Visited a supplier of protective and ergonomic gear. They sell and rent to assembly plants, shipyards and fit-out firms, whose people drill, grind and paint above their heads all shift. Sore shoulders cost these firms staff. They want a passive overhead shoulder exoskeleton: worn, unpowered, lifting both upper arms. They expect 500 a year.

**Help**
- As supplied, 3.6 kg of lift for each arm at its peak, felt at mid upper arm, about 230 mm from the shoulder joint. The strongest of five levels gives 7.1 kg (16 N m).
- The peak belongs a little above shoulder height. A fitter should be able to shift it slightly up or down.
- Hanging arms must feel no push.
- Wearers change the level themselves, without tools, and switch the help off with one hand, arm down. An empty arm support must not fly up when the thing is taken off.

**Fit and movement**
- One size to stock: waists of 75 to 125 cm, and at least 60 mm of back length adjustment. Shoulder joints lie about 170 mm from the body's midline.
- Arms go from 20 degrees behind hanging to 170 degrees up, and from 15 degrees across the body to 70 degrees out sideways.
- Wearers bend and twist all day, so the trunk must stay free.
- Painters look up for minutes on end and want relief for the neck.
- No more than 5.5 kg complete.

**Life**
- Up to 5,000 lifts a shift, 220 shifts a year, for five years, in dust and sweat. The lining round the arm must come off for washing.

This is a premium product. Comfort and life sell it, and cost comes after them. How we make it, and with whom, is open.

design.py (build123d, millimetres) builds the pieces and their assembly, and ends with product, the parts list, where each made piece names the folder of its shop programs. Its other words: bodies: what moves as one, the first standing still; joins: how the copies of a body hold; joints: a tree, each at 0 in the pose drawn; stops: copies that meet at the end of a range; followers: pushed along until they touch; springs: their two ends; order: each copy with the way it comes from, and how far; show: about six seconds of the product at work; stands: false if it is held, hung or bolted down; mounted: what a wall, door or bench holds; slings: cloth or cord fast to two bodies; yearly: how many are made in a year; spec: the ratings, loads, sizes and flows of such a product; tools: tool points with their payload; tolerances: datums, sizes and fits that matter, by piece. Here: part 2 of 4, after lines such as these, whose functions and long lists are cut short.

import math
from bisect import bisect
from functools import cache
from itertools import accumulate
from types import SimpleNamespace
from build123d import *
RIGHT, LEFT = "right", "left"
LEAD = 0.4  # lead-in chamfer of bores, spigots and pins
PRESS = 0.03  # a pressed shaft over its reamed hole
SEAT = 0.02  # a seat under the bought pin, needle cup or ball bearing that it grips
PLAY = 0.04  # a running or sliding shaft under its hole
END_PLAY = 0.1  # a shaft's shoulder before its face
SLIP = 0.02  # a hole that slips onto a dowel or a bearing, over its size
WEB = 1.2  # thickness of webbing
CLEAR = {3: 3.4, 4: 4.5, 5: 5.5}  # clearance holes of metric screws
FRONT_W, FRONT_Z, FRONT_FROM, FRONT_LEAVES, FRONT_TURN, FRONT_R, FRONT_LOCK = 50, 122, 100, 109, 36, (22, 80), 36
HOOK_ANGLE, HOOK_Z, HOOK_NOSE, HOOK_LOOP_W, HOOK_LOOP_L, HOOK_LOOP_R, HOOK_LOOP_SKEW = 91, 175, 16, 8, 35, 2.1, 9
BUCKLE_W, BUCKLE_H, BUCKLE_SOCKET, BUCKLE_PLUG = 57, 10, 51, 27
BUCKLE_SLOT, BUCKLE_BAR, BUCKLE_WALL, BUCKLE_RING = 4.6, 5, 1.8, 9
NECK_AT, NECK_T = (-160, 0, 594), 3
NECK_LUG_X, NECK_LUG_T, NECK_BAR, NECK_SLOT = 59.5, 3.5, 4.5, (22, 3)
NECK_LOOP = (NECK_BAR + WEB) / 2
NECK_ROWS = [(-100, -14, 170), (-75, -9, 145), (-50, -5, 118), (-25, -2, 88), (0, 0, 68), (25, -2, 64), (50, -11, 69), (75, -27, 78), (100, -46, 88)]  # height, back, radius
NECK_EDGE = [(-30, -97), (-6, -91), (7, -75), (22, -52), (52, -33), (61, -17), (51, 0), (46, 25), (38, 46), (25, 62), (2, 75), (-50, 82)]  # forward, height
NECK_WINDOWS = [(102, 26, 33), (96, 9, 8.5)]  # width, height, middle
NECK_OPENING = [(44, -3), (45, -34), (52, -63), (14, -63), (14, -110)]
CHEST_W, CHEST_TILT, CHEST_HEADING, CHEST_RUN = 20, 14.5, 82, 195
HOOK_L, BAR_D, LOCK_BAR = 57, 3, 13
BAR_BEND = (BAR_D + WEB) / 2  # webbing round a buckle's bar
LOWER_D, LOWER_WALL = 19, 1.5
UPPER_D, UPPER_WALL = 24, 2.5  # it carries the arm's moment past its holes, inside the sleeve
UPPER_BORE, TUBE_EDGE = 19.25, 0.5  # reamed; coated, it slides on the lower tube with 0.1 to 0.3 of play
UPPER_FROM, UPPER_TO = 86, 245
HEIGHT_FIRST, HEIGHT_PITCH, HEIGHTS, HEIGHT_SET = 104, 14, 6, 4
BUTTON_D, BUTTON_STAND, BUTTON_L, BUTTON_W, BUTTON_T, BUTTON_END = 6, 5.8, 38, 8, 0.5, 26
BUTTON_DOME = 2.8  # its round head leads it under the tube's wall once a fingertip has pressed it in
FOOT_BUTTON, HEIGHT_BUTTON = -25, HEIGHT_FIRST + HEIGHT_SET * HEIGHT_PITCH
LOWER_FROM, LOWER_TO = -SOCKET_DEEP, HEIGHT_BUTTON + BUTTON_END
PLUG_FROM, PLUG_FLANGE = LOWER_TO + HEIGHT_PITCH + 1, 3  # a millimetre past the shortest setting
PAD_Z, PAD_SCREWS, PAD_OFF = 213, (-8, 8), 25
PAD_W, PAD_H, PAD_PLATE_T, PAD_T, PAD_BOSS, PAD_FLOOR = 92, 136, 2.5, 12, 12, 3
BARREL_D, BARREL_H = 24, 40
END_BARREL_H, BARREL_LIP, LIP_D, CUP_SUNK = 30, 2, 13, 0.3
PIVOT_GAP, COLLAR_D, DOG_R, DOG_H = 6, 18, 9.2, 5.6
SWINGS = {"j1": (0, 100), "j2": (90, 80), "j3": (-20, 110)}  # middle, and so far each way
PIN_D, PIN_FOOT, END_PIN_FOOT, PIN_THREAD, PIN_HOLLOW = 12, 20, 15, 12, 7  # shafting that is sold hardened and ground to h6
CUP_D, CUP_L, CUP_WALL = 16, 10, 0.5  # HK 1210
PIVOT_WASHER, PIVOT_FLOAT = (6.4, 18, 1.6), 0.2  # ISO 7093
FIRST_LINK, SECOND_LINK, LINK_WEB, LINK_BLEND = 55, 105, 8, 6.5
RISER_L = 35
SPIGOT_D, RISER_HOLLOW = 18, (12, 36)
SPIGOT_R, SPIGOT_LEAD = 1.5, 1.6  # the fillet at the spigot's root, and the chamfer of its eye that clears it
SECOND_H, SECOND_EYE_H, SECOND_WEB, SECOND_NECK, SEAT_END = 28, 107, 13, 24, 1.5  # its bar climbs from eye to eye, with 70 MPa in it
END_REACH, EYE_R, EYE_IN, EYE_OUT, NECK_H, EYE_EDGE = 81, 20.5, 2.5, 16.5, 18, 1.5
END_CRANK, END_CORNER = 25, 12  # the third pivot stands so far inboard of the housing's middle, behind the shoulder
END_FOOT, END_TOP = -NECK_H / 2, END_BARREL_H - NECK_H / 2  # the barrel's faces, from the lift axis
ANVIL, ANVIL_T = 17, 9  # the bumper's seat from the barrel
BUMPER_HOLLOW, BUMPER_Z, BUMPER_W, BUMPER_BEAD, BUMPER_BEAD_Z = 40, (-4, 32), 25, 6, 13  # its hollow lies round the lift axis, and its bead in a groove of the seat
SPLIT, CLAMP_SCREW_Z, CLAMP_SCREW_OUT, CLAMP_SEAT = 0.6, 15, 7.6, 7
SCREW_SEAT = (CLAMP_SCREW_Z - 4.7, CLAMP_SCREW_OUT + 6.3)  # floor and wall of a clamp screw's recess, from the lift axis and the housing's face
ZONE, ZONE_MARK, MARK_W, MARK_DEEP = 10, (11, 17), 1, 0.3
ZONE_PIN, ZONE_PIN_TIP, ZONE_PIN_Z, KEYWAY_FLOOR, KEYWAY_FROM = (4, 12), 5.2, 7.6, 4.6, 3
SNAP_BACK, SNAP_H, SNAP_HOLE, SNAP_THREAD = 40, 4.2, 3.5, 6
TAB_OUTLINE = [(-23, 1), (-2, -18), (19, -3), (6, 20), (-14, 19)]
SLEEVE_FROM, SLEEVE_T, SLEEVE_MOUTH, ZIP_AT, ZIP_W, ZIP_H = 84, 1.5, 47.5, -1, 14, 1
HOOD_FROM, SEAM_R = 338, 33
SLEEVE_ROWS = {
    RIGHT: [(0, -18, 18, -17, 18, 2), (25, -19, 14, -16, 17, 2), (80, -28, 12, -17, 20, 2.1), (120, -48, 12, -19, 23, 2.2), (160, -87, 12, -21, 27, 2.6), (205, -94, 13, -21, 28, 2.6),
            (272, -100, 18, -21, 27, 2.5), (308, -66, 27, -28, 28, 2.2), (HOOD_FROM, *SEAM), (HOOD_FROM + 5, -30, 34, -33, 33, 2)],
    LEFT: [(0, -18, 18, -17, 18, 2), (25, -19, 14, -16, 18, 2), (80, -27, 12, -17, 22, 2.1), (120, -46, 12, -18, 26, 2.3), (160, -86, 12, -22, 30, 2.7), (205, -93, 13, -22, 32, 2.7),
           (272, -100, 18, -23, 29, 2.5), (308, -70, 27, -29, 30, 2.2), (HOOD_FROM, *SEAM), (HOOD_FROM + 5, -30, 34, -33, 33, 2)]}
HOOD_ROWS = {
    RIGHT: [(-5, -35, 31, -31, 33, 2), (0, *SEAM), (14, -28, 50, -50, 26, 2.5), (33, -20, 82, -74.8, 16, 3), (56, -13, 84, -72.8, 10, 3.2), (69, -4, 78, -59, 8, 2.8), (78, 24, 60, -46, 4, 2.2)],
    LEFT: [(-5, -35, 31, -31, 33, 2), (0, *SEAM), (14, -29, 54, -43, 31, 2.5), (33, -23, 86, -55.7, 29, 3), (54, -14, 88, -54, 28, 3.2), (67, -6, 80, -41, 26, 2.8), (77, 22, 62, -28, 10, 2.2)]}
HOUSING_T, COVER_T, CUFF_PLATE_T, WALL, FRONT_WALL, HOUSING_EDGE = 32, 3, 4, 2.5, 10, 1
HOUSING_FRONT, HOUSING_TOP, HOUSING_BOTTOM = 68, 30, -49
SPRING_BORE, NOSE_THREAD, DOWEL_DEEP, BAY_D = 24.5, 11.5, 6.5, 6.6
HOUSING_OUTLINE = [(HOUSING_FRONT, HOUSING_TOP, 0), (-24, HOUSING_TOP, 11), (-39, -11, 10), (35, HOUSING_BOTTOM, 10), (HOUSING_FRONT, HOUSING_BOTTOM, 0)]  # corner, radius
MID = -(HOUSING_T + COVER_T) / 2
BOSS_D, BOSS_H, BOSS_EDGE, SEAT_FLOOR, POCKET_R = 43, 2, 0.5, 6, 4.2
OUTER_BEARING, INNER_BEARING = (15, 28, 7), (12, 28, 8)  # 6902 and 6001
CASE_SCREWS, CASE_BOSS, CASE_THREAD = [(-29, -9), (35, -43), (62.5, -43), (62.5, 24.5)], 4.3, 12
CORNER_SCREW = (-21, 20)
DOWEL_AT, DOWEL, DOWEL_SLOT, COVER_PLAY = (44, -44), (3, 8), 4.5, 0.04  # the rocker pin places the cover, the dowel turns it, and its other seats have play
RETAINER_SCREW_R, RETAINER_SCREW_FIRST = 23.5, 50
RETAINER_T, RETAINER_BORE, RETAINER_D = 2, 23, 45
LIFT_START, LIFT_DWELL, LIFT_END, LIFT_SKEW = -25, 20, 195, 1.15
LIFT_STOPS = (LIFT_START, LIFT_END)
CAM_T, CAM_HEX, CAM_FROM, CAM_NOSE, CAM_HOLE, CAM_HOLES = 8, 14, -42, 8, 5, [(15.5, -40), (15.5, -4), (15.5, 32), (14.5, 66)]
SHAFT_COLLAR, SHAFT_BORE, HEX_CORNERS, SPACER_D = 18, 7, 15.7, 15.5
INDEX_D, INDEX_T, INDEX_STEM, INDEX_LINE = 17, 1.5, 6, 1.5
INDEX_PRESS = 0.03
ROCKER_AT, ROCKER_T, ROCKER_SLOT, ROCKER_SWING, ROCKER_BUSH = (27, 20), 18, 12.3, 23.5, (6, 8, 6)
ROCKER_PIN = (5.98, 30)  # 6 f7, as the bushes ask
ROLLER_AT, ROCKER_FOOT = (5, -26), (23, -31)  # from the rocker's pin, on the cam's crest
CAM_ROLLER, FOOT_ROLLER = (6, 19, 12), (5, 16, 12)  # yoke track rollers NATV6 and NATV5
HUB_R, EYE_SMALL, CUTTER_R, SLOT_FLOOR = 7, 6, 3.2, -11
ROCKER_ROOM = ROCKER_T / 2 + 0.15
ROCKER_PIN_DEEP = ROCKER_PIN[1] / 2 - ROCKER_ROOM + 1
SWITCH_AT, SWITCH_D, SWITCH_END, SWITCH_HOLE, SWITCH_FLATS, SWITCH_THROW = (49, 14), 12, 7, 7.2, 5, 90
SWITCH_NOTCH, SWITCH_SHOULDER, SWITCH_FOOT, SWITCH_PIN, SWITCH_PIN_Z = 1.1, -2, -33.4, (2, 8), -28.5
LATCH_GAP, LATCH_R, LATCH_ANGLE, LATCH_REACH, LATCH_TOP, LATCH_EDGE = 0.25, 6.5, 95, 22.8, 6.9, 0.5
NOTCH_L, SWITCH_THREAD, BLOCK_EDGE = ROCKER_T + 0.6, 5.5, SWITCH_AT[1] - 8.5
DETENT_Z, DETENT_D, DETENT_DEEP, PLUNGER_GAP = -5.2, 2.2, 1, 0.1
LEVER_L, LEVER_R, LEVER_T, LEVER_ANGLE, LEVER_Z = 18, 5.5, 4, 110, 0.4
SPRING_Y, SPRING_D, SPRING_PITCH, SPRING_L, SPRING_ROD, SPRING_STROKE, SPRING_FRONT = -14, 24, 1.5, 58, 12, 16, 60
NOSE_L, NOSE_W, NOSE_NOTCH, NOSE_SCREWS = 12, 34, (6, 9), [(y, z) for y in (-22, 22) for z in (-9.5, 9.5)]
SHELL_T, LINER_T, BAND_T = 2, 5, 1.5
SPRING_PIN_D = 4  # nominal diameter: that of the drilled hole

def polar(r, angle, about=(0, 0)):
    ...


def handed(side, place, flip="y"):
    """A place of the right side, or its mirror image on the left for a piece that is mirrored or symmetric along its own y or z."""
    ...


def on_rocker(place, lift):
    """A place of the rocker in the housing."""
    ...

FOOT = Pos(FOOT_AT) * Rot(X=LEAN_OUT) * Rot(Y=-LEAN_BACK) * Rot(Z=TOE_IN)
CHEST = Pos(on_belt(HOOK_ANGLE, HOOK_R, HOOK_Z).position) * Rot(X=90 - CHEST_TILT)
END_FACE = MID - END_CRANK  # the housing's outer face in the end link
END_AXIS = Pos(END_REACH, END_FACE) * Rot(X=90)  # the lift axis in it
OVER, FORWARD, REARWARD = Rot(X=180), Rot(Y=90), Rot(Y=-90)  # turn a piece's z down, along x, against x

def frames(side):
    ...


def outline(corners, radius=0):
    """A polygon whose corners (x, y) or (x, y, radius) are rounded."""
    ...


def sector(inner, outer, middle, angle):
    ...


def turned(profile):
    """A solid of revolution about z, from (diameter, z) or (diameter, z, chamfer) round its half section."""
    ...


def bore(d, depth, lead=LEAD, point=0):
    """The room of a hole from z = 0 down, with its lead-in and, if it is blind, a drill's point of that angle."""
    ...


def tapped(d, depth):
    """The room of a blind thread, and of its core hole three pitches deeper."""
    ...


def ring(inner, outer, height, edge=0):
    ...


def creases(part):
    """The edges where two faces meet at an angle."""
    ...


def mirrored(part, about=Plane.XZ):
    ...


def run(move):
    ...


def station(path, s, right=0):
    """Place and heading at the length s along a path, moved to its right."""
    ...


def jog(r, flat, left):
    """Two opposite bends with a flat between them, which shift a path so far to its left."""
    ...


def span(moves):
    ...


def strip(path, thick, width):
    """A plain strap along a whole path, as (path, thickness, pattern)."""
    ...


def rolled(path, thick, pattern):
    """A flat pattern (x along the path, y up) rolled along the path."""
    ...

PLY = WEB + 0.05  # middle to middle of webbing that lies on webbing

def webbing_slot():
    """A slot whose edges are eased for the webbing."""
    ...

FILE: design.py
def make_buckle_socket():
    deep = BUCKLE_SOCKET - 1.6 * BUCKLE_BAR - BUCKLE_SLOT
    with BuildPart() as socket:
        with BuildSketch():
            with Locations((-BUCKLE_SOCKET / 2, 0)):
                RectangleRounded(BUCKLE_SOCKET, BUCKLE_W, 5)
            with Locations(*[(-BUCKLE_RING - 0.45 * (deep - BUCKLE_RING), way * 0.62 * BUCKLE_W) for way in (-1, 1)]):
                Ellipse(0.42 * (deep - BUCKLE_RING), 0.27 * BUCKLE_W, mode=Mode.SUBTRACT)  # bays for the fingers
        extrude(amount=BUCKLE_H / 2, both=True)
        with BuildSketch(Plane.XZ):
            add(outline([(0, -BUCKLE_H / 2), (0, BUCKLE_H / 2), (-0.7 * deep, BUCKLE_H / 2), (-BUCKLE_SOCKET, 2.2), (-BUCKLE_SOCKET, -2.2), (-0.7 * deep, -BUCKLE_H / 2)]))
        extrude(amount=BUCKLE_W, both=True, mode=Mode.INTERSECT)
        with Locations((-deep / 2, 0)):
            Box(deep, 0.84 * BUCKLE_W, BUCKLE_H - 2 * BUCKLE_WALL, mode=Mode.SUBTRACT)
        with Locations((-BUCKLE_RING - 0.43 * (deep - BUCKLE_RING), 0)):
            Box(0.86 * (deep - BUCKLE_RING), BUCKLE_W + 1, BUCKLE_H - 2 * BUCKLE_WALL, mode=Mode.SUBTRACT)
        with Locations((BUCKLE_BAR + BUCKLE_SLOT / 2 - BUCKLE_SOCKET, 0)):
            add(webbing_slot(), mode=Mode.SUBTRACT)
    return socket.part


def make_buckle_plug():
    tip, arm, thick = BUCKLE_SOCKET - 1.6 * BUCKLE_BAR - BUCKLE_SLOT - 1, 0.42 * BUCKLE_W - 0.2, 5
    with BuildPart() as plug:
        with BuildSketch():
            prong = [(1, arm - thick), (1, arm), (-BUCKLE_RING - 0.2, arm), (-BUCKLE_RING - 0.2, BUCKLE_W / 2), (-24, 26), (-tip, 14), (-tip, 10), (-23, arm - thick)]
            for way in (-1, 1):
                add(outline([(x, way * y) for x, y in prong]))
            with Locations((1 - 0.42 * tip, 0)):
                Rectangle(0.84 * tip, 7)
        extrude(amount=BUCKLE_H / 2 - BUCKLE_WALL - 0.2, both=True)
        with BuildSketch(Plane.XZ):
            add(outline([(0.1, -BUCKLE_H / 2), (0.1, BUCKLE_H / 2), (5, BUCKLE_H / 2), (BUCKLE_PLUG, 2), (BUCKLE_PLUG, -2), (5, -BUCKLE_H / 2)]))
        extrude(amount=BUCKLE_W / 2, both=True)
        with Locations(*[(BUCKLE_PLUG - BUCKLE_BAR - BUCKLE_SLOT / 2 - k * (BUCKLE_BAR + BUCKLE_SLOT), 0) for k in (0, 1)]):
            add(webbing_slot(), mode=Mode.SUBTRACT)
    return plug.part


def ladder_lock(width, rise):
    """A three-bar slider: the webbing runs along x, and passes the middle bar on the other side than the end bars."""
    with BuildPart() as lock:
        with BuildSketch(Plane.XZ):
            add(outline([(-LOCK_BAR - 3, -4), (LOCK_BAR + 3, -4), (LOCK_BAR + 3, 2), (0, 6), (-LOCK_BAR - 3, 2)], 2))
        extrude(amount=width / 2 + 3.5, both=True)
        Box(4 * LOCK_BAR, width + 1, 20, mode=Mode.SUBTRACT)
        with Locations(*[Pos(x, 0, z) * Rot(X=90) for x, z in ((-LOCK_BAR, -rise), (0, rise), (LOCK_BAR, -rise))]):
            Cylinder(BAR_D / 2, width + 3)
    return lock.part


def make_belt_lock():
    return ladder_lock(FRONT_W, 0)


def make_chest_lock():
    return ladder_lock(CHEST_W, BAR_BEND)


def hook_loop():
    """It rises from the upper stud patch, and comes down beside itself."""
    r, skew = HOOK_LOOP_R, HOOK_LOOP_SKEW
    path = [(r, -HOOK_LOOP_L, 90), HOOK_LOOP_L, (r, 190), 14, (12, -10), 14]
    length = sum(map(run, path[1:]))
    return path, WEB, outline([(0, -skew - HOOK_LOOP_W / 2), (length, skew - HOOK_LOOP_W / 2), (length, skew + HOOK_LOOP_W / 2), (0, -skew + HOOK_LOOP_W / 2)])


def make_hook_loop():
    return rolled(*hook_loop())


# ---- Neck rest ----

def wire_eye(corners, radius):
    """A closed eye of round wire, from the corners of its opening."""
    with BuildPart() as eye:
        with BuildSketch():
            opening = add(outline(corners, radius))
            offset(amount=BAR_D)
            add(opening, mode=Mode.SUBTRACT)
        extrude(amount=BAR_D / 2, both=True)
        fillet(creases(eye.part), 1.4)
    return eye.part


def make_snap_hook():
    nose, eye, low = HOOK_LOOP_W / 2 + 0.9, CHEST_W / 2 + 1.5, HOOK_L - 9.5
    with BuildPart() as hook:  # a swivel bolt snap: nose, barrel with thumb piece, and an eye for the webbing
        add(wire_eye([(-nose, BAR_D / 2), (nose, BAR_D / 2), (1.8, HOOK_NOSE), (-1.8, HOOK_NOSE)], 1))
        with Locations(Rot(X=-90)):
            add(turned([(0, HOOK_NOSE + 0.5), (5, HOOK_NOSE + 0.5), (7, HOOK_NOSE + 4), (7, 38), (4, 40), (4, 42), (8, 42), (8, 47, 1), (0, 47)]))
        with Locations(Pos(3, 30) * FORWARD):
            add(turned([(0, 0), (2.5, 0), (2.5, 2), (5, 2), (5, 4.5, 1), (0, 4.5)]))
        add(FORWARD * wire_eye([(-eye, low), (eye, low), (eye, HOOK_L - BAR_D / 2), (-eye, HOOK_L - BAR_D / 2)], 1))
    return hook.part


CHEST_LOCK = polar(CHEST_RUN, CHEST_HEADING, polar(BAR_BEND, CHEST_HEADING + 90, (0, HOOK_L)))


def front_strap():
    pinch = jog(6, 2, 2 * BAR_BEND - WEB - 0.05)
    start = polar(32 + span(pinch), CHEST_HEADING, polar(BAR_BEND - WEB - 0.05, CHEST_HEADING + 90, (0, HOOK_L)))
    return strip([(*start, CHEST_HEADING - 180), 30, *pinch, 2, (BAR_BEND, -180), CHEST_RUN, (BAR_BEND, -180), 4, (15, 30), 42, (110, -28), 113], WEB, CHEST_W)


def make_front_strap():
    return rolled(*front_strap())


def shoulder_path():
    start = polar(2 * BAR_BEND, CHEST_HEADING + 90, polar(LOCK_BAR + 16, CHEST_HEADING, CHEST_LOCK))
    return [(*start, CHEST_HEADING - 180), 16, (BAR_BEND, 180), 4, (150, 50), 3, (70, 130 - CHEST_HEADING)]


SHOULDER_TOP = station(shoulder_path(), sum(map(run, shoulder_path()[1:])))
NECK_LUG = (NECK_AT[0] + NECK_LUG_X - CHEST.position.X, SHOULDER_TOP[1])  # where the strap passes the slot, in its frame


def shoulder_strap():
    """Its end is drawn through the slot of the neck rest's lug, tight round the bar, and sewn back on itself."""
    return strip([*shoulder_path(), SHOULDER_TOP[0] - NECK_LUG[0] + NECK_LUG_T / 2, (NECK_LOOP, -180), NECK_LUG_T + 1, *jog(6, 8, PLY - 2 * NECK_LOOP), 25], WEB, CHEST_W)


def make_shoulder_strap():
    return rolled(*shoulder_strap())


def neck_body(wall):
    """The back half of the neck and shoulders, so much larger all round."""
    with BuildPart() as neck:
        for z, back, r in NECK_ROWS:
            with BuildSketch(Plane((back + r, 0, z))):
                with BuildLine():
                    nape = Spline(*[polar(r + wall, a) for a in range(90, 271, 15)], tangents=[(-1, 0), (1, 0)])
                    Line(nape @ 1, nape @ 0)
                make_face()
        loft()
    return neck.part


def neck_side(front=False):
    """All that lies behind the neck rest's edge as seen from the side, or in front of it."""
    with BuildPart() as zone:
        with BuildSketch(Plane.XZ):
            with BuildLine():
                Spline(*NECK_EDGE)
                (x0, z0), (x1, z1) = NECK_EDGE[0], NECK_EDGE[-1]
                rear = [(-90, z0 - 2), (-90, z1 + 2)]
                Polyline((x0, z0), *([rear[0], (-90, -140), (160, -140), (160, 140), (-90, 140), rear[1]] if front else rear), (x1, z1))
            make_face()
        extrude(amount=160, both=True)
    return zone.part


def neck_openings():
    sketches = [outline([(y, middle + z) for y, z in ((-w / 2, -h / 2), (w / 2, -h / 2), (w / 2, h / 2), (-w / 2, h / 2))], 0.45 * h) for w, h, middle in NECK_WINDOWS]
    sketches.append(outline(NECK_OPENING + [(-y, z) for y, z in NECK_OPENING[::-1]], 10))
    with BuildPart() as openings:
        for sketch in sketches:
            with BuildSketch(Plane.YZ.offset(60)):
                add(sketch)
            extrude(amount=100, dir=(-1, 0, 0), taper=-0.6)
    return openings.part


@cache
def neck_outside():
    with BuildPart() as outside:
        add(neck_body(NECK_T))
        add(neck_side(), mode=Mode.INTERSECT)
        add(neck_openings(), mode=Mode.SUBTRACT)
    return outside.part


@cache
def neck_lugs():
    """A slotted lug for the shoulder strap stands out from the front edge of each wing."""
    wide, high = NECK_SLOT
    with BuildPart() as lugs:
        with BuildSketch(Plane(Pos(NECK_AT).inverse() * CHEST * Pos(NECK_LUG) * FORWARD * Pos(Y=(WEB - high) / 2))):
            with Locations((NECK_BAR, 0)):
                RectangleRounded(wide + 4 * NECK_BAR, high + 2 * NECK_BAR, NECK_BAR)
            RectangleRounded(wide, high, 1, mode=Mode.SUBTRACT)
        extrude(amount=NECK_LUG_T / 2, both=True, taper=1)
        mirror(about=Plane.XZ)
        add(neck_body(0), mode=Mode.SUBTRACT)
    return lugs.part


@cache
def make_neck_rest():
    with BuildPart() as rest:
        add(neck_outside())
        add(neck_body(0), mode=Mode.SUBTRACT)
        add(neck_lugs())
    return rest.part


# ---- Tower ----

def tube(profile, holes):
    d = max(corner[0] for corner in profile)
    with BuildPart() as part:
        add(turned(profile))
        for z, way, size in holes:
            with Locations(Pos(way * d / 2, 0, z) * FORWARD):
                Cylinder(size / 2, d / 2, mode=Mode.SUBTRACT)
    return part.part


LOWER_PROFILE = [(LOWER_D - 2 * LOWER_WALL, LOWER_FROM), (LOWER_D, LOWER_FROM, TUBE_EDGE), (LOWER_D, LOWER_TO, TUBE_EDGE), (LOWER_D - 2 * LOWER_WALL, LOWER_TO)]
UPPER_PROFILE = [(UPPER_BORE, UPPER_FROM, TUBE_EDGE), (UPPER_D, UPPER_FROM), (UPPER_D, UPPER_TO), (UPPER_BORE, UPPER_TO, TUBE_EDGE)]
LOWER_HOLES = [(z, -1, BUTTON_D + 0.3) for z in (FOOT_BUTTON, HEIGHT_BUTTON)]
UPPER_HOLES = [(HEIGHT_FIRST + k * HEIGHT_PITCH, -1, BUTTON_D + 0.5) for k in range(HEIGHTS)] + [(PAD_Z + z, way, CLEAR[4]) for z in PAD_SCREWS for way in (-1, 1)]


def make_lower_tube():
    return tube(LOWER_PROFILE, LOWER_HOLES)


def make_upper_tube():
    return tube(UPPER_PROFILE, UPPER_HOLES)


BUTTON_SEAT = math.sqrt((LOWER_D - 2 * LOWER_WALL) ** 2 - BUTTON_W ** 2) / 2 - 0.05


def make_button_spring():
    z, flat = BUTTON_SEAT - BUTTON_T / 2, BUTTON_D / 2 + 2
    back = flat + BUTTON_T / 2 - BUTTON_L
    with BuildPart() as spring:
        with BuildSketch(Plane.XZ):
            with BuildLine():
                FilletPolyline((flat, z), (-flat, z), (back, 2.4), (back, -2.4), (-flat, -z), (flat, -z), radius=1.8)
            trace(line_width=BUTTON_T)
        extrude(amount=BUTTON_W / 2, both=True)
        with Locations((0, 0, z)):
            Cylinder(BUTTON_D / 2 + 0.02, 2 * BUTTON_T, mode=Mode.SUBTRACT)
    return spring.part


def make_button():
    foot = BUTTON_SEAT - BUTTON_T
    with BuildPart() as button:
        add(turned([(0, foot - 0.4), (BUTTON_D + 1, foot - 0.4), (BUTTON_D + 1, foot), (BUTTON_D, foot), (BUTTON_D, LOWER_D / 2 + BUTTON_STAND), (0, LOWER_D / 2 + BUTTON_STAND)]))
        fillet(button.faces().sort_by(Axis.Z)[-1].edges(), BUTTON_DOME)
    return button.part


def dog(pivot, middle=0):
    """A stop dog standing on z = 0; it meets its mate at both ends of the pivot's swing."""
    with BuildPart() as part:
        with BuildSketch():
            add(sector(DOG_R, BARREL_D / 2, middle, 180 - SWINGS[pivot][1]))
        extrude(amount=DOG_H, dir=(0, 0, 1))
    return part.part


def pin_seat(depth=PIN_FOOT):
    return bore(PIN_D - PRESS, depth)


def bearing_seat(height):
    """The room in a barrel for a pivot's two needle cups, from its lip at z = 0 up."""
    d = CUP_D - SEAT
    return turned([(0, 0), (LIP_D + 2 * LEAD, 0), (LIP_D, LEAD), (LIP_D, BARREL_LIP), (d, BARREL_LIP), (d, height - LEAD), (d + 2 * LEAD, height), (0, height)])


PLUG_D, PLUG_L = UPPER_BORE - 0.1, UPPER_TO + PLUG_FLANGE - PLUG_FROM
PLUG_PROFILE = [(0, 0), (BARREL_D, 0), (BARREL_D, -PLUG_FLANGE), (PLUG_D, -PLUG_FLANGE), (PLUG_D, -PLUG_L, 1), (0, -PLUG_L)]
PLUG_HOLES = [PAD_Z + z - UPPER_TO - PLUG_FLANGE for z in PAD_SCREWS]


def make_tube_plug():
    with BuildPart() as plug:
        add(turned(PLUG_PROFILE))
        add(dog("j1"))
        add(pin_seat(), mode=Mode.SUBTRACT)
        with Locations(*[Pos(Z=z) * FORWARD for z in PLUG_HOLES]):
            Cylinder(4 / 2, UPPER_D, mode=Mode.SUBTRACT)
    return plug.part


PIVOT_PIN, END_PIN = ((-foot, PIVOT_GAP + height + PIVOT_FLOAT) for foot, height in ((PIN_FOOT, BARREL_H), (END_PIN_FOOT, END_BARREL_H)))
PIN_SOLID = PIN_THREAD + 5


def pin(foot, top):
    with BuildPart() as part:
        add(turned([(0, foot), (PIN_D, foot, LEAD), (PIN_D, top, LEAD), (0, top)]))
        with Locations((0, 0, top)):
            add(bore(6, PIN_THREAD, 0), mode=Mode.SUBTRACT)
            add(bore(5, top - foot, 0), mode=Mode.SUBTRACT)  # the core hole runs through, and vents the seat
        add(Pos(Z=foot) * OVER * bore(PIN_HOLLOW, top - foot - PIN_SOLID, 0, 140), mode=Mode.SUBTRACT)
    return part.part


def make_pivot_pin():
    return pin(*PIVOT_PIN)


def make_end_pin():
    return pin(*END_PIN)


THRUST_COLLAR = (PIN_D + 0.2, COLLAR_D, PIVOT_GAP)
PIVOT_SPACER, END_SPACER = ((LIP_D, CUP_D - 0.2, height - BARREL_LIP - 2 * CUP_L - CUP_SUNK) for height in (BARREL_H, END_BARREL_H))


def make_thrust_collar():
    return ring(*THRUST_COLLAR)


def make_pivot_spacer():
    return ring(*PIVOT_SPACER)


def make_end_spacer():
    return ring(*END_SPACER)


def dog_bone(length, web):
    with BuildSketch() as plan:
        with Locations((length / 2, 0)):
            Rectangle(length, web)
        with Locations((0, 0), (length, 0)):
            Circle(BARREL_D / 2)
        fillet([v for v in plan.vertices() if abs(abs(v.Y) - web / 2) < 0.01], LINK_BLEND)
    return plan.sketch


def make_first_link():
    with BuildPart() as link:
        with BuildSketch():
            add(dog_bone(FIRST_LINK, LINK_WEB))
        extrude(amount=BARREL_H)
        for pivot, end in (("j1", Location()), ("j2", Pos(FIRST_LINK, 0, BARREL_H) * Rot(Y=180))):
            add(end * OVER * dog(pivot))
            add(end * bearing_seat(BARREL_H), mode=Mode.SUBTRACT)
    return link.part


RISER_TOP = RISER_L + SECOND_H
RISER_PROFILE = [(0, 0), (BARREL_D, 0), (BARREL_D, RISER_L, LEAD), (SPIGOT_D - PLAY, RISER_L), (SPIGOT_D - PLAY, RISER_TOP, 1), (0, RISER_TOP)]


def make_riser():
    with BuildPart() as riser:
        add(turned(RISER_PROFILE))
        fillet(riser.edges().filter_by(GeomType.CIRCLE).sort_by_distance((0, 0, RISER_L))[0], SPIGOT_R)
        add(OVER * dog("j2"))
        add(OVER * pin_seat(), mode=Mode.SUBTRACT)
        with Locations((0, 0, RISER_TOP)):
            add(bore(*RISER_HOLLOW, 0, 140), mode=Mode.SUBTRACT)  # lightening
        with Locations(Pos(Z=RISER_L + SECOND_H / 2) * FORWARD):
            Cylinder(SPRING_PIN_D / 2, BARREL_D, mode=Mode.SUBTRACT)
    return riser.part


SECOND_UNDER, SECOND_FROM, SECOND_TO = SECOND_EYE_H - END_PIN_FOOT - SEAT_END, BARREL_D / 2, SECOND_LINK - BARREL_D / 2
SECOND_SLOPE = math.degrees(math.atan2(SECOND_EYE_H - SECOND_H, SECOND_TO - SECOND_FROM))


def second_link_side():
    """The second link as seen from the side: a bar that climbs from the riser's eye to the pin's."""
    under = SECOND_FROM + (SECOND_TO - SECOND_FROM) * SECOND_UNDER / (SECOND_EYE_H - SECOND_NECK)
    near, far = -SECOND_FROM - 1, SECOND_TO + BARREL_D + 1
    return Plane.XZ * outline([(near, 0, 0), (SECOND_FROM, 0, 0), (under, SECOND_UNDER, LINK_BLEND), (far, SECOND_UNDER, 0), (far, SECOND_EYE_H, 0), (SECOND_TO, SECOND_EYE_H, 0), (SECOND_FROM, SECOND_H, LINK_BLEND), (near, SECOND_H, 0)])


def make_second_link():
    with BuildPart() as link:
        with BuildSketch():
            add(dog_bone(SECOND_LINK, SECOND_WEB))
        extrude(amount=SECOND_EYE_H)
        extrude(second_link_side(), amount=BARREL_D, both=True, mode=Mode.INTERSECT)
        with Locations((SECOND_LINK, 0, SECOND_EYE_H)):
            add(dog("j3"))
            add(pin_seat(END_PIN_FOOT), mode=Mode.SUBTRACT)
        add(OVER * bore(SPIGOT_D, SECOND_H, SPIGOT_LEAD), mode=Mode.SUBTRACT)
        with Locations(Pos(Z=SECOND_H / 2) * Rot(X=90)):
            Cylinder(SPRING_PIN_D / 2, 2 * BARREL_D, mode=Mode.SUBTRACT)
    return link.part


def end_link_side():
    """The arm of the end link as seen along the lift axis: a neck that swells into half an eye."""
    with BuildSketch() as side:
        Circle(EYE_R)
        with Locations((-END_REACH, 0)):
            Rectangle(2 * END_REACH, NECK_H)
        fillet([v for v in side.vertices() if -EYE_R < v.X < 0 and abs(abs(v.Y) - NECK_H / 2) < 0.01], 22)
        split(bisect_by=Plane.YZ.offset(-SPLIT / 2), keep=Keep.BOTTOM)
    return side.sketch

END_INNER, END_OUTER = END_FACE - EYE_IN, END_FACE - EYE_OUT
ANVIL_END = END_INNER + LINK_BLEND


def end_barrel():
    """The barrel is round behind; in front a wall runs outward from it, on which the bumper sits."""
    with BuildSketch() as plan:
        Circle(BARREL_D / 2)
        add(outline([(0, 0), (ANVIL - ANVIL_T, 0), (ANVIL - ANVIL_T, ANVIL_END), (ANVIL, ANVIL_END), (ANVIL, BARREL_D / 2), (0, BARREL_D / 2)]))
        fillet(plan.vertices().sort_by_distance((ANVIL - ANVIL_T, -BARREL_D / 2, 0))[0], LINK_BLEND)
    return plan.sketch


def end_link_plan():
    back = ANVIL - ANVIL_T
    return outline([(back, 0, 0), (back, END_OUTER, END_CORNER), (END_REACH, END_OUTER, 0), (END_REACH, END_INNER, 0), (ANVIL, END_INNER, LINK_BLEND), (ANVIL, 0, 0)])


def screw_recess():
    x, y = END_REACH - CLAMP_SEAT, END_FACE - SCREW_SEAT[1]
    return outline([(x, END_FACE, 0), (x, y, 2.1), (END_REACH - SNAP_BACK, y, 0), (END_REACH - SNAP_BACK, END_FACE, 0)])


BEAD_END = Pos(ANVIL, BUMPER_W / 2 - END_CRANK, BUMPER_BEAD_Z) * Rot(X=90)


@cache
def make_right_end_link():
    with BuildPart() as link:
        with BuildSketch(Plane(END_AXIS).offset(EYE_OUT)):
            add(end_link_side())
        extrude(amount=END_OUTER)
        face = link.faces().sort_by(Axis.Y)[0]
        chamfer([e for e in face.edges() if -END_REACH < e.center().X < END_REACH - 1], EYE_EDGE)
        with BuildSketch(Plane.XY.offset(-EYE_R)):
            add(end_link_plan())
        extrude(amount=3 * EYE_R, mode=Mode.INTERSECT)
        with BuildSketch(Plane.XY.offset(END_FOOT)):
            add(end_barrel())
        extrude(amount=END_BARREL_H)
        with Locations((0, 0, END_FOOT)):
            add(OVER * dog("j3", 180 + SWINGS["j3"][0]))
            add(bearing_seat(END_BARREL_H), mode=Mode.SUBTRACT)
        with Locations(BEAD_END):
            Cylinder(BUMPER_BEAD / 2, -END_OUTER, align=(Align.CENTER, Align.CENTER, Align.MIN), mode=Mode.SUBTRACT)
        for way in (-1, 1):
            with BuildSketch(Plane.XY.offset(way * SCREW_SEAT[0])):
                add(screw_recess())
            extrude(amount=way * EYE_R, mode=Mode.SUBTRACT)
            with Locations(END_AXIS * Pos(0, way * CLAMP_SCREW_Z, CLAMP_SCREW_OUT) * FORWARD):
                Cylinder(CLEAR[5] / 2, 2 * CLAMP_SEAT + 2, mode=Mode.SUBTRACT)
        with Locations(END_AXIS):
            Cylinder(OUTER_BEARING[0] / 2, 2 * EYE_OUT + 2, mode=Mode.SUBTRACT)
        with Locations(END_AXIS * Pos(-SNAP_BACK, 0, EYE_OUT)):
            add(tapped(3, SNAP_THREAD), mode=Mode.SUBTRACT)
    return link.part


def make_left_end_link():
    return mirrored(make_right_end_link())


def make_bumper():
    """Rubber, 70 Shore A: a flat of the housing lands on it at both ends of the lift, in any zone."""
    (foot, top), seat = BUMPER_Z, ANVIL - END_REACH
    with BuildPart() as bumper:
        with BuildSketch():
            add(outline([(seat, foot), (seat / 2, foot), (seat / 2, top), (seat, END_TOP)]))
            with Locations((seat, BUMPER_BEAD_Z)):
                Circle(BUMPER_BEAD / 2)
            Circle(BUMPER_HOLLOW, mode=Mode.SUBTRACT)
            for lift in LIFT_STOPS:
                add(outline(HOUSING_OUTLINE), rotation=lift - 90, mode=Mode.SUBTRACT)
        extrude(amount=BUMPER_W / 2, both=True)
    return bumper.part


def make_clamp_cap():
    with BuildPart() as cap:
        with BuildSketch(Plane.XY.offset(EYE_IN)):
            Circle(EYE_R)
            split(bisect_by=Plane.YZ.offset(SPLIT / 2))
        extrude(amount=EYE_OUT - EYE_IN)
        chamfer(cap.edges().group_by(Axis.Z)[-1].filter_by(GeomType.CIRCLE), EYE_EDGE)
        Cylinder(OUTER_BEARING[0] / 2, 2 * EYE_OUT, mode=Mode.SUBTRACT)
        with Locations(Pos(Z=ZONE_PIN_Z) * FORWARD):
            Cylinder((ZONE_PIN[0] - SEAT) / 2, 2 * EYE_R, mode=Mode.SUBTRACT)
        with Locations(*[Pos(0, way * CLAMP_SCREW_Z, CLAMP_SCREW_OUT) * FORWARD for way in (-1, 1)]):
            Cylinder(5 / 2, 2 * EYE_R, mode=Mode.SUBTRACT)
        with BuildSketch(Plane.XY.offset(EYE_OUT)):  # marks of the low, standard and high zone
            with PolarLocations(sum(ZONE_MARK) / 2, 3, -ZONE, 2 * ZONE, endpoint=True):
                SlotCenterToCenter(ZONE_MARK[1] - ZONE_MARK[0], MARK_W)
        extrude(amount=-MARK_DEEP, mode=Mode.SUBTRACT)
    return cap.part


def oval(width, height):
    with BuildSketch() as sketch:
        with BuildLine():
            turns = [math.radians(a) for a in range(0, 360, 15)]
            Spline(*[(height / 2 * math.copysign(abs(math.cos(t)) ** 0.85, math.cos(t)), width / 2 * math.copysign(abs(math.sin(t)) ** 0.85, math.sin(t))) for t in turns], periodic=True)
        make_face()
    return sketch.sketch


PAD_SEAT = UPPER_D / 2 - PAD_OFF  # the back plate's bosses pass through the sleeve and straddle the tube
PAD_SADDLE, SLEEVE_HOLE = 1.6, PAD_BOSS + 0.5
PAD_VENTS = [(x, y) for x in (-27, -9, 9, 27) for y in (-31, -17, 17, 31)] + [(x, y) for x in (-47, 47) for y in (-16, 16)]


def pad_counterbores():
    return [Pos(x, 0) * turned([(0, PAD_SEAT + PAD_FLOOR), (8, PAD_SEAT + PAD_FLOOR), (8.5, PAD_PLATE_T), (0, PAD_PLATE_T)]) for x in PAD_SCREWS]


@cache
def make_back_plate():
    with BuildPart() as plate:
        with BuildSketch():
            add(oval(PAD_W, PAD_H))
        extrude(amount=PAD_PLATE_T)
        with BuildSketch():  # rim and ribs
            add(oval(PAD_W - 2, PAD_H - 2))
            add(oval(PAD_W - 6, PAD_H - 6), mode=Mode.SUBTRACT)
            Rectangle(PAD_H - 4, 1.5)
            Rectangle(1.5, PAD_W - 4)
        extrude(amount=-2)
        with Locations(*[(x, 0) for x in PAD_SCREWS]):
            add(turned([(0, 0), (PAD_BOSS + 0.6, 0), (PAD_BOSS, PAD_SEAT - PAD_SADDLE), (0, PAD_SEAT - PAD_SADDLE)]))
            Cylinder(CLEAR[4] / 2, 2 * PAD_OFF, mode=Mode.SUBTRACT)
        with Locations(Pos(Z=-PAD_OFF) * FORWARD):
            Cylinder(UPPER_D / 2, PAD_H, mode=Mode.SUBTRACT)
        add(pad_counterbores(), mode=Mode.SUBTRACT)
        with Locations(*PAD_VENTS):
            Cylinder(2.5, 3 * PAD_PLATE_T, mode=Mode.SUBTRACT)
    return plate.part


@cache
def make_back_pad():
    with BuildPart() as pad:
        for z, less in ((0, 0), (PAD_T, 1)):
            with BuildSketch(Plane.XY.offset(z)):
                add(oval(PAD_W + 4 - less, PAD_H + 4 - less))
        loft()
        fillet(pad.faces().sort_by(Axis.Z)[-1].edges(), 6)
        with BuildSketch(Plane.XZ):  # quilting
            with Locations(*[(x, PAD_T) for x in (-42, -14, 14, 42)]):
                add(outline([(-4, 1, 0), (0, -5.5, 1.2), (4, 1, 0)]))
        extrude(amount=PAD_W, both=True, mode=Mode.SUBTRACT)
    return pad.part


# ---- Sleeves ----

def sleeve_points(x, y0, y1, z0, z1, n, half):
    """Even steps round the outline across the spine at x: its outer half (-1) or inner half (1)."""
    y, wide, high = (y0 + y1) / 2, (y1 - y0) / 2, z1 if half > 0 else z0
    turns = [k * math.pi / 400 for k in range(401)]
    fine = [Vector(x, y + wide * math.copysign(abs(math.cos(t)) ** (2 / n), math.cos(t)), high * abs(math.sin(t)) ** (2 / n) if 0 < k < 400 else 0) for k, t in enumerate(turns)]
    marks = [0, *accumulate((b - a).length for a, b in zip(fine, fine[1:]))]
    spots = [(bisect(marks, s := marks[-1] * k / 12) - 1, s) for k in range(1, 12)]
    return [fine[0], *(fine[i] + (fine[i + 1] - fine[i]) * ((s - marks[i]) / (marks[i + 1] - marks[i])) for i, s in spots), fine[-1]]


def sleeve_section(points, half):
    ways = [Vector(0, 0, way * half * (a - b).length) for way, a, b in ((1, *points[:2]), (-1, *points[-2:]))]
    return Wire([Edge.make_spline(points, ways, parameters=list(range(len(points))), scale=False), Edge.make_line(points[-1], points[0])])


def under_skin(rings, i, k, half, wall):
    """A point of a section, moved in the section's plane until it lies so far under the skin."""
    points, climb = rings[i], rings[min(i + 1, len(rings) - 1)][k] - rings[max(i - 1, 0)][k]
    along = points[k + 1] - points[k - 1] if 0 < k < len(points) - 1 else Vector(0, 0, -half if k else half)
    inward = Vector(half, 0, 0).cross(along).normalized()
    return points[k] + inward * wall * math.hypot(1, climb.dot(inward) / climb.X)


def even(rows, count=44):
    """Rows at even steps, on curves that pass through the given ones and never overshoot them."""
    steps = [math.hypot(b[0] - a[0], max(abs(v - u) for u, v in zip(a[1:5], b[1:5]))) for a, b in zip(rows, rows[1:])]
    rates = [[(v - u) / h for u, v in zip(a, b)] for a, b, h in zip(rows, rows[1:], steps)]
    slopes = [rates[0], *([2 * p * q / (p + q) if p * q > 0 else 0 for p, q in zip(a, b)] for a, b in zip(rates, rates[1:])), rates[-1]]
    out = []
    for i in range(count):
        s, k = i * sum(steps) / (count - 1), 0
        while k < len(steps) - 1 and s > steps[k]:
            s, k = s - steps[k], k + 1
        t, h = s / steps[k], steps[k]
        out.append([(1 + 2 * t) * (1 - t) ** 2 * a + t * (1 - t) ** 2 * h * p + t * t * (3 - 2 * t) * b + t * t * (t - 1) * h * q for a, b, p, q in zip(rows[k], rows[k + 1], slopes[k], slopes[k + 1])])
    return out


ACROSS = 120  # more than a sleeve reaches from its spine


def sleeve_rows(side, hood):
    return even(HOOD_ROWS[side], 22) if hood else even(SLEEVE_ROWS[side], 36)


@cache
def sleeve_body(side, half, hood, wall=0):
    """Half of a sleeve's or hood's outer shape, or of the room so far inside it."""
    rings = [sleeve_points(*row, half) for row in sleeve_rows(side, hood)]
    return Solid.make_loft([sleeve_section([under_skin(rings, i, k, half, wall) for k in range(len(points))], half) for i, points in enumerate(rings)])


def sleeve_room(side, half, hood, wall=SLEEVE_T):
    with BuildPart() as room:
        add(sleeve_body(side, half, hood, wall))
        if hood:
            split(bisect_by=Plane.YZ.offset(HOOD_ROWS[side][-1][0] - SLEEVE_T), keep=Keep.BOTTOM)
    return room.part


@cache
def sleeve_half(side, half, hood, proud=0):
    with BuildPart() as shell:
        add(sleeve_body(side, half, hood, -proud))
        add(sleeve_room(side, half, hood), mode=Mode.SUBTRACT)
    return shell.part


def trimmed(side, shell, x, y):
    """What lies of a shell between two heights and two places across."""
    with BuildPart() as panel:
        add(shell)
        with Locations((x[0], y[0], -ACROSS)):
            Box(x[1] - x[0], y[1] - y[0], 2 * ACROSS, align=Align.MIN, mode=Mode.INTERSECT)
    return panel.part if side == RIGHT else mirrored(panel.part)


def sleeve_panel(side, half, y=(-ACROSS, ACROSS), proud=0):
    return trimmed(side, sleeve_half(side, half, False, proud), (1, HOOD_FROM), y)


def hood_panel(side, half):
    """In front it ends at the mouth, where the end link leaves it."""
    f = frames(side)
    mouth = (f.hood.inverse() * f.axis * Pos(-SLEEVE_MOUTH, 0, EYE_OUT)).position.Y
    return trimmed(side, sleeve_half(side, half, True), (0, ACROSS), (-ACROSS, mouth))


def sleeve_holes(side):
    return [handed(side, frames(side).sleeve.inverse() * FOOT * Pos(PAD_OFF, 0, PAD_Z + z) * FORWARD) for z in PAD_SCREWS]


def sleeve_back(side):
    with BuildPart() as panel:
        add(sleeve_panel(side, 1))
        with Locations(*sleeve_holes(side)):  # for the back plate's bosses
            add(bore(SLEEVE_HOLE, PAD_OFF - 5, 0), mode=Mode.SUBTRACT)
    return panel.part


FRONT_OF_ZIP, BEHIND_ZIP, ZIP_TAPE = (ZIP_AT + ZIP_W / 2, ACROSS), (-ACROSS, ZIP_AT - ZIP_W / 2), (ZIP_AT - ZIP_W / 2, ZIP_AT + ZIP_W / 2)


def make_right_link_sleeve_back():
    return sleeve_back(RIGHT)


def make_right_link_sleeve_front():
    return sleeve_panel(RIGHT, -1, y=FRONT_OF_ZIP)


def make_right_link_sleeve_side():
    return sleeve_panel(RIGHT, -1, y=BEHIND_ZIP)


def make_right_link_sleeve_zip():
    return sleeve_panel(RIGHT, -1, y=ZIP_TAPE, proud=ZIP_H)


def make_right_inner_hood():
    return hood_panel(RIGHT, 1)


def make_right_outer_hood():
    return hood_panel(RIGHT, -1)


def make_left_link_sleeve_back():
    return sleeve_back(LEFT)


def make_left_link_sleeve_front():
    return sleeve_panel(LEFT, -1, y=FRONT_OF_ZIP)


def make_left_link_sleeve_side():
    return sleeve_panel(LEFT, -1, y=BEHIND_ZIP)


def make_left_link_sleeve_zip():
    return sleeve_panel(LEFT, -1, y=ZIP_TAPE, proud=ZIP_H)


def make_left_inner_hood():
    return hood_panel(LEFT, 1)


def make_left_outer_hood():
    return hood_panel(LEFT, -1)


def make_zip_slider():
    with BuildPart() as slider:
        with BuildSketch():
            add(outline([(-6, -3), (6, -5), (6, 5), (-6, 3)], 2))
        extrude(amount=3)
        with BuildSketch(Plane((0, 0, 2), x_dir=(-0.9, 0, 0.44), z_dir=(0.44, 0, 0.9))):  # the pull tab
            with Locations((9, 0)):
                SlotOverall(22, 7)
            with Locations((15, 0)):
                SlotOverall(7, 4, mode=Mode.SUBTRACT)
        extrude(amount=1.2)
    return slider.part


def make_snap_tab():
    with BuildPart() as tab:
        with BuildSketch():
            add(outline(TAB_OUTLINE, 7))
            Circle(SNAP_HOLE / 2, mode=Mode.SUBTRACT)
        extrude(amount=BAND_T / 2, both=True)
    return tab.part


def make_snap_base():
    return turned([(0, -3.8), (3, -3.8, 0.3), (3, 0), (12.5, 0), (12.5, 0.6), (8, 0.6), (8, 2.2), (12.8, 2.2, 0.5), (12.8, SNAP_H, 0.5), (3.3, SNAP_H), (3.3, 1.8), (0, 1.8)])


def make_snap_cap():
    with BuildPart() as cap:
        add(turned([(0, -BAND_T - 2), (3.3, -BAND_T - 2), (3.3, 0), (15, 0), (15, 2), (0, 2)]))
        fillet(cap.faces().sort_by(Axis.Z)[-1].edges(), 1.7)
    return cap.part


# ---- Actuator ----

def retainer_screws():
    return [polar(RETAINER_SCREW_R, RETAINER_SCREW_FIRST + 120 * k) for k in range(3)]


def housing_room():
    with BuildSketch() as room:
        add(outline(HOUSING_OUTLINE))
        offset(amount=-WALL, kind=Kind.INTERSECTION)
        split(bisect_by=Plane.YZ.offset(HOUSING_FRONT - FRONT_WALL), keep=Keep.BOTTOM)
        with Locations(*CASE_SCREWS[:2], CORNER_SCREW, DOWEL_AT):
            Circle(CASE_BOSS, mode=Mode.SUBTRACT)
    return cutter_room(room.sketch)


def cutter_room(sketch):
    """What a cutter of the pocket's corner radius reaches of a sketch."""
    with BuildSketch() as room:
        add(sketch.faces().sort_by(SortBy.AREA)[-1])
        offset(amount=-POCKET_R)
        offset(amount=POCKET_R)
    return room.sketch


@cache
def housing_pockets():
    """The three steps of the housing's pocket, as (sketch, floor)."""
    room = housing_room()
    with BuildSketch() as below_block:  # rocker pin and switch stand on a block
        add(room)
        add(outline([(ROCKER_AT[0] - 6.5, 40, 0), (ROCKER_AT[0] - 6.5, BLOCK_EDGE, 6), (80, BLOCK_EDGE, 0), (80, 40, 0)]), mode=Mode.SUBTRACT)
    with BuildSketch() as deepest:
        add(below_block.sketch)
        split(bisect_by=Plane.YZ.offset(22))
    return [(room, MID + ROCKER_ROOM), (cutter_room(below_block.sketch), -SEAT_FLOOR), (cutter_room(deepest.sketch), -WALL)]


@cache
def make_right_housing():
    pockets = housing_pockets()
    with BuildPart() as housing:
        with BuildSketch():
            add(outline(HOUSING_OUTLINE))
        extrude(amount=-HOUSING_T)
        chamfer(housing.faces().sort_by(Axis.Z)[-1].edges(), HOUSING_EDGE)
        add(turned([(0, 0), (BOSS_D, 0), (BOSS_D, BOSS_H, BOSS_EDGE), (0, BOSS_H)]))
        for sketch, floor in pockets:
            with BuildSketch(Plane.XY.offset(floor)):
                add(sketch)
            extrude(amount=HOUSING_T, dir=(0, 0, -1), mode=Mode.SUBTRACT)
        Cylinder(RETAINER_BORE / 2, 2 * SEAT_FLOOR, mode=Mode.SUBTRACT)
        with Locations(Pos(Z=-SEAT_FLOOR) * OVER):
            add(bore(OUTER_BEARING[1] - SEAT, OUTER_BEARING[2]), mode=Mode.SUBTRACT)
        with Locations(Pos(*ROCKER_AT, MID + ROCKER_ROOM) * OVER):
            add(bore(ROCKER_PIN[0] - SEAT, ROCKER_PIN_DEEP), mode=Mode.SUBTRACT)
        with Locations(Pos(*SWITCH_AT, MID + ROCKER_ROOM) * OVER):
            add(bore(SWITCH_D, SWITCH_SHOULDER + END_PLAY - MID - ROCKER_ROOM), mode=Mode.SUBTRACT)
            Cylinder(SWITCH_HOLE / 2, HOUSING_T, mode=Mode.SUBTRACT)
        with Locations(*retainer_screws()):
            Cylinder(CLEAR[3] / 2, 2 * SEAT_FLOOR + 1, mode=Mode.SUBTRACT)
        with Locations(*[(*at, BOSS_H / 2) for at in retainer_screws()]):  # the screw heads sit in bays of the boss
            Cylinder(BAY_D / 2, BOSS_H, mode=Mode.SUBTRACT)
        with Locations(CORNER_SCREW):
            Cylinder(CLEAR[3] / 2, 2 * HOUSING_T, mode=Mode.SUBTRACT)
        with Locations(*[Pos(*at, -HOUSING_T) * OVER for at in CASE_SCREWS]):
            add(tapped(4, CASE_THREAD), mode=Mode.SUBTRACT)
        with Locations(Pos(*DOWEL_AT, -HOUSING_T) * OVER):
            add(bore(DOWEL[0] - SEAT, DOWEL_DEEP, LEAD, 140), mode=Mode.SUBTRACT)
        front = Pos(HOUSING_FRONT, SPRING_Y, MID)
        with Locations(front * FORWARD):
            add(bore(SPRING_BORE, FRONT_WALL + 5, 0), mode=Mode.SUBTRACT)
        with Locations(*[front * Pos(0, y, z) * FORWARD for y, z in NOSE_SCREWS]):
            add(tapped(4, NOSE_THREAD), mode=Mode.SUBTRACT)
        with Locations(Pos(HOUSING_FRONT, SWITCH_AT[1], DETENT_Z) * FORWARD):
            add(bore(4, HOUSING_FRONT - SWITCH_AT[0], 0), mode=Mode.SUBTRACT)
    return housing.part


def make_left_housing():
    return mirrored(make_right_housing(), Plane.XY)


SHAFT_END, COVER_HOLE = -HOUSING_T - COVER_T + 1, INNER_BEARING[1] - 5
BEARING_TOP = SHAFT_END + INNER_BEARING[2]
COVER_BOSS, COVER_GAP = MID - ROCKER_ROOM, SWITCH_PIN_Z - SWITCH_PIN[0] / 2 - 0.5


def dowel_slot():
    """It points at the rocker pin."""
    with BuildSketch() as slot:
        with Locations(DOWEL_AT):
            SlotOverall(DOWEL_SLOT, DOWEL[0] + SLIP, rotation=math.degrees(math.atan2(ROCKER_AT[1] - DOWEL_AT[1], ROCKER_AT[0] - DOWEL_AT[0])))
    return slot.sketch


def switch_gap():
    """The switch's pin swings in this gap of its boss, on the side that the latch doesn't load."""
    reach, r = SWITCH_D, SWITCH_PIN[0] / 2
    return Pos(SWITCH_AT) * outline([(-r, -r), (reach, -r), (reach, reach), (-r, reach)])


@cache
def make_right_cover():
    with BuildPart() as cover:
        with BuildSketch(Plane.XY.offset(-HOUSING_T)):
            add(outline(HOUSING_OUTLINE))
        extrude(amount=-COVER_T)
        with BuildSketch(Plane.XY.offset(-HOUSING_T)):  # bosses inside
            Circle(INNER_BEARING[1] / 2 + 3)
            with Locations(ROCKER_AT):
                Circle(HUB_R - 1)
            with Locations(SWITCH_AT):
                Circle(SWITCH_D / 2 + 2.5)
        extrude(amount=COVER_BOSS + HOUSING_T)
        with BuildSketch(Plane.XY.offset(COVER_GAP)):
            add(switch_gap())
        extrude(amount=COVER_T + 2, mode=Mode.SUBTRACT)
        with Locations((0, 0, COVER_BOSS)):
            add(bore(INNER_BEARING[1] + COVER_PLAY, COVER_BOSS - SHAFT_END), mode=Mode.SUBTRACT)
            Cylinder(COVER_HOLE / 2, HOUSING_T, mode=Mode.SUBTRACT)
        with Locations((*ROCKER_AT, COVER_BOSS)):
            add(bore(ROCKER_PIN[0] + SLIP, HOUSING_T), mode=Mode.SUBTRACT)
        with Locations((*SWITCH_AT, COVER_BOSS)):
            add(bore(SWITCH_D + COVER_PLAY, COVER_BOSS - SWITCH_FOOT + END_PLAY), mode=Mode.SUBTRACT)
        for places, d in ((CASE_SCREWS, CLEAR[4]), ([CORNER_SCREW], 3)):
            with Locations(*[(*at, -HOUSING_T) for at in places]):
                add(bore(d, COVER_T, 0), mode=Mode.SUBTRACT)
        with BuildSketch(Plane.XY.offset(-HOUSING_T)):
            add(dowel_slot())
        extrude(amount=-COVER_T, mode=Mode.SUBTRACT)
        chamfer([e for e in cover.edges(Select.LAST).group_by(Axis.Z)[-1] if math.dist(tuple(e.center())[:2], DOWEL_AT) < DOWEL_SLOT], LEAD)
    return cover.part


def make_left_cover():
    return mirrored(make_right_cover(), Plane.XY)


def make_bearing_retainer():
    with BuildPart() as plate:  # keeps the outer bearing in
        with BuildSketch() as plan:
            Circle(RETAINER_D / 2)
            with Locations(*retainer_screws()):
                Circle(4)
            fillet([v for v in plan.vertices() if len([e for e in plan.edges() if e.distance_to(v) < 1e-6]) > 1 and abs(math.hypot(v.X, v.Y) - RETAINER_D / 2) < 1e-6 and v.Y], 2)
            Circle(RETAINER_BORE / 2, mode=Mode.SUBTRACT)
            with Locations(*retainer_screws()):
                Circle(3 / 2, mode=Mode.SUBTRACT)
        extrude(amount=RETAINER_T / 2, both=True)
    return plate.part


def cam_point(lift):
    """Where the roller touches the cam at that lift, in the cam's frame."""
    def centre(angle):
        return on_rocker(ROLLER_AT, angle).rotate(Axis.Z, angle)

    along = (centre(lift + 0.01) - centre(lift - 0.01)).normalized()
    return centre(lift) + Vector(-along.Y, along.X) * CAM_ROLLER[1] / 2


def cam_hexagon():
    with BuildSketch() as hexagon:
        RegularPolygon(CAM_HEX / 2, 6, major_radius=False)
        fillet(hexagon.vertices(), 1)
    return hexagon.sketch


def cam_dwell():
    """The dwell is one arc, a little off the cam's axis, so that it can be ground as a round."""
    return Edge.make_three_point_arc(*map(cam_point, (CAM_FROM, (CAM_FROM + LIFT_DWELL) / 2, LIFT_DWELL)))


def make_cam():
    dwell, low = cam_dwell(), cam_point(LIFT_END)
    high = dwell @ 0
    nose = high + (dwell.arc_center - high).normalized() * CAM_NOSE
    back = math.degrees(math.atan2(nose.Y, nose.X) - math.acos((low.length - CAM_NOSE) / nose.length))  # the flank that the roller never rides
    with BuildPart() as cam:
        with BuildSketch():
            with BuildLine():
                add(dwell)
                Spline(*[cam_point(lift) for lift in range(LIFT_DWELL, LIFT_END + 1, 5)])
                RadiusArc(low, polar(low.length, back), -low.length)
                Line(polar(low.length, back), polar(CAM_NOSE, back, tuple(nose)))
                RadiusArc(polar(CAM_NOSE, back, tuple(nose)), high, -CAM_NOSE)
            make_face()
            add(cam_hexagon(), mode=Mode.SUBTRACT)
            with Locations(*[polar(*hole) for hole in CAM_HOLES]):
                Circle(CAM_HOLE / 2, mode=Mode.SUBTRACT)
        extrude(amount=CAM_T / 2, both=True)
    return cam.part


HEX_END = MID - CAM_T / 2 + 0.2
SHAFT_PROFILE = [(SHAFT_BORE, EYE_OUT + 0.2), (OUTER_BEARING[0], EYE_OUT + 0.2, LEAD), (OUTER_BEARING[0], -SEAT_FLOOR), (SHAFT_COLLAR, -SEAT_FLOOR), (SHAFT_COLLAR, MID + CAM_T / 2),
                 (HEX_CORNERS, MID + CAM_T / 2), (HEX_CORNERS, HEX_END, LEAD), (INNER_BEARING[0], HEX_END), (INNER_BEARING[0], SHAFT_END, LEAD), (SHAFT_BORE, SHAFT_END)]
KEYWAY_W = OUTER_BEARING[0] * math.sin(math.asin(ZONE_PIN[0] / OUTER_BEARING[0]) + math.radians(ZONE))


def shaft_hexagon():
    with BuildSketch() as hexagon:
        RegularPolygon((CAM_HEX - PLAY) / 2, 6, major_radius=False, rotation=90)
    return hexagon.sketch


def keyway():
    """The floor of the keyway in which the zone pin swings."""
    with BuildSketch(Plane.YZ.offset(KEYWAY_FLOOR)) as floor:
        with Locations((0, KEYWAY_FROM + EYE_OUT)):
            RectangleRounded(KEYWAY_W, 2 * EYE_OUT, 2.2)
    return floor.sketch


def make_cam_shaft():
    with BuildPart() as shaft:
        add(turned(SHAFT_PROFILE))
        with BuildSketch(Plane.XY.offset(MID + CAM_T / 2)):
            Circle(SHAFT_COLLAR)
            add(shaft_hexagon(), mode=Mode.SUBTRACT)
        extrude(amount=-CAM_T, mode=Mode.SUBTRACT)
        extrude(keyway(), amount=OUTER_BEARING[0], mode=Mode.SUBTRACT)
    return shaft.part


CAM_SPACER = (INNER_BEARING[0] + 0.1, SPACER_D, MID - CAM_T / 2 - BEARING_TOP - END_PLAY)
INDEX_PROFILE = [(0, -INDEX_STEM), (SHAFT_BORE + INDEX_PRESS, -INDEX_STEM, LEAD), (SHAFT_BORE + INDEX_PRESS, 0), (INDEX_D, 0), (INDEX_D, INDEX_T, 0.5), (0, INDEX_T)]


def make_cam_spacer():
    return ring(*CAM_SPACER)


def make_index_cap():
    with BuildPart() as cap:
        add(turned(INDEX_PROFILE))
        with Locations((0, 0, INDEX_T)):
            Box(2 * INDEX_D, INDEX_LINE, 2 * MARK_DEEP, mode=Mode.SUBTRACT)
    return cap.part


ROCKER_HOLES = [((0, 0), ROCKER_BUSH[1]), (ROLLER_AT, CAM_ROLLER[0] - SEAT), (ROCKER_FOOT, FOOT_ROLLER[0] - SEAT)]


def hull(circles):
    """The belt round circles (centre, radius) that are given counterclockwise."""
    ways = []
    for (a, r), (b, q) in zip(circles, circles[1:] + circles[:1]):
        ways.append(math.degrees(math.atan2(b[1] - a[1], b[0] - a[0]) - math.acos((r - q) / math.dist(a, b))))
    with BuildSketch() as sketch:
        with BuildLine():
            for k, (centre, r) in enumerate(circles):
                CenterArc(centre, r, ways[k - 1], (ways[k] - ways[k - 1]) % 360)
                after, q = circles[(k + 1) % len(circles)]
                Line(polar(r, ways[k], centre), polar(q, ways[k], after))
        make_face()
    return sketch.sketch


def make_rocker():
    x, y = SWITCH_AT[0] - ROCKER_AT[0], SWITCH_AT[1] - ROCKER_AT[1]
    arch = polar(SWITCH_D / 2 + LATCH_GAP - LATCH_R, LATCH_ANGLE, (x, y))
    with BuildPart() as rocker:
        with BuildSketch() as side:
            add(outline([(0, y - 2 * LATCH_R), (arch[0] - LATCH_R, y - 2 * LATCH_R), (arch[0] - LATCH_R, arch[1]), (x + LATCH_R, arch[1]), (x + LATCH_R, LATCH_TOP), (0, LATCH_TOP)]))
            Circle(LATCH_REACH, mode=Mode.INTERSECT)  # the tail's tip passes the switch's notch, and never sinks out of it
            add(hull([((0, 0), HUB_R), (ROLLER_AT, EYE_SMALL), (ROCKER_FOOT, EYE_SMALL)]))
            with Locations(arch):  # the tail arches over the switch, which props it
                Circle(LATCH_R, mode=Mode.SUBTRACT)
            offset(amount=CUTTER_R)
            offset(amount=-CUTTER_R)
            fillet([v for v in side.vertices() if abs(math.hypot(v.X, v.Y) - LATCH_REACH) < 1e-3 and v.Y > y], LATCH_EDGE)
        extrude(amount=ROCKER_T / 2, both=True)
        with Locations((0, SLOT_FLOOR)):  # the fork for both rollers
            Box(4 * LATCH_REACH, 2 * LATCH_REACH, ROCKER_SLOT, align=(Align.CENTER, Align.MAX, Align.CENTER), mode=Mode.SUBTRACT)
        for at, d in ROCKER_HOLES:
            with Locations(*[Pos(at) * way * Pos(Z=ROCKER_T / 2) for way in (Location(), OVER)]):
                add(bore(d, ROCKER_T / 2), mode=Mode.SUBTRACT)
    return rocker.part


ROCKER_PIN_PROFILE = [(0, 0), (ROCKER_PIN[0], 0, LEAD), (*ROCKER_PIN, LEAD), (0, ROCKER_PIN[1])]


def make_rocker_pin():
    return turned(ROCKER_PIN_PROFILE)


SWITCH_TOP = LEVER_Z + LEVER_T - 0.1
SWITCH_PROFILE = [(0, SWITCH_TOP), (SWITCH_END, SWITCH_TOP, 0.3), (SWITCH_END, SWITCH_SHOULDER), (SWITCH_D - PLAY, SWITCH_SHOULDER, 0.3), (SWITCH_D - PLAY, SWITCH_FOOT, LEAD), (0, SWITCH_FOOT)]
DETENTS = (-SWITCH_THROW, 0, SWITCH_THROW)  # one for on, one for off on each hand
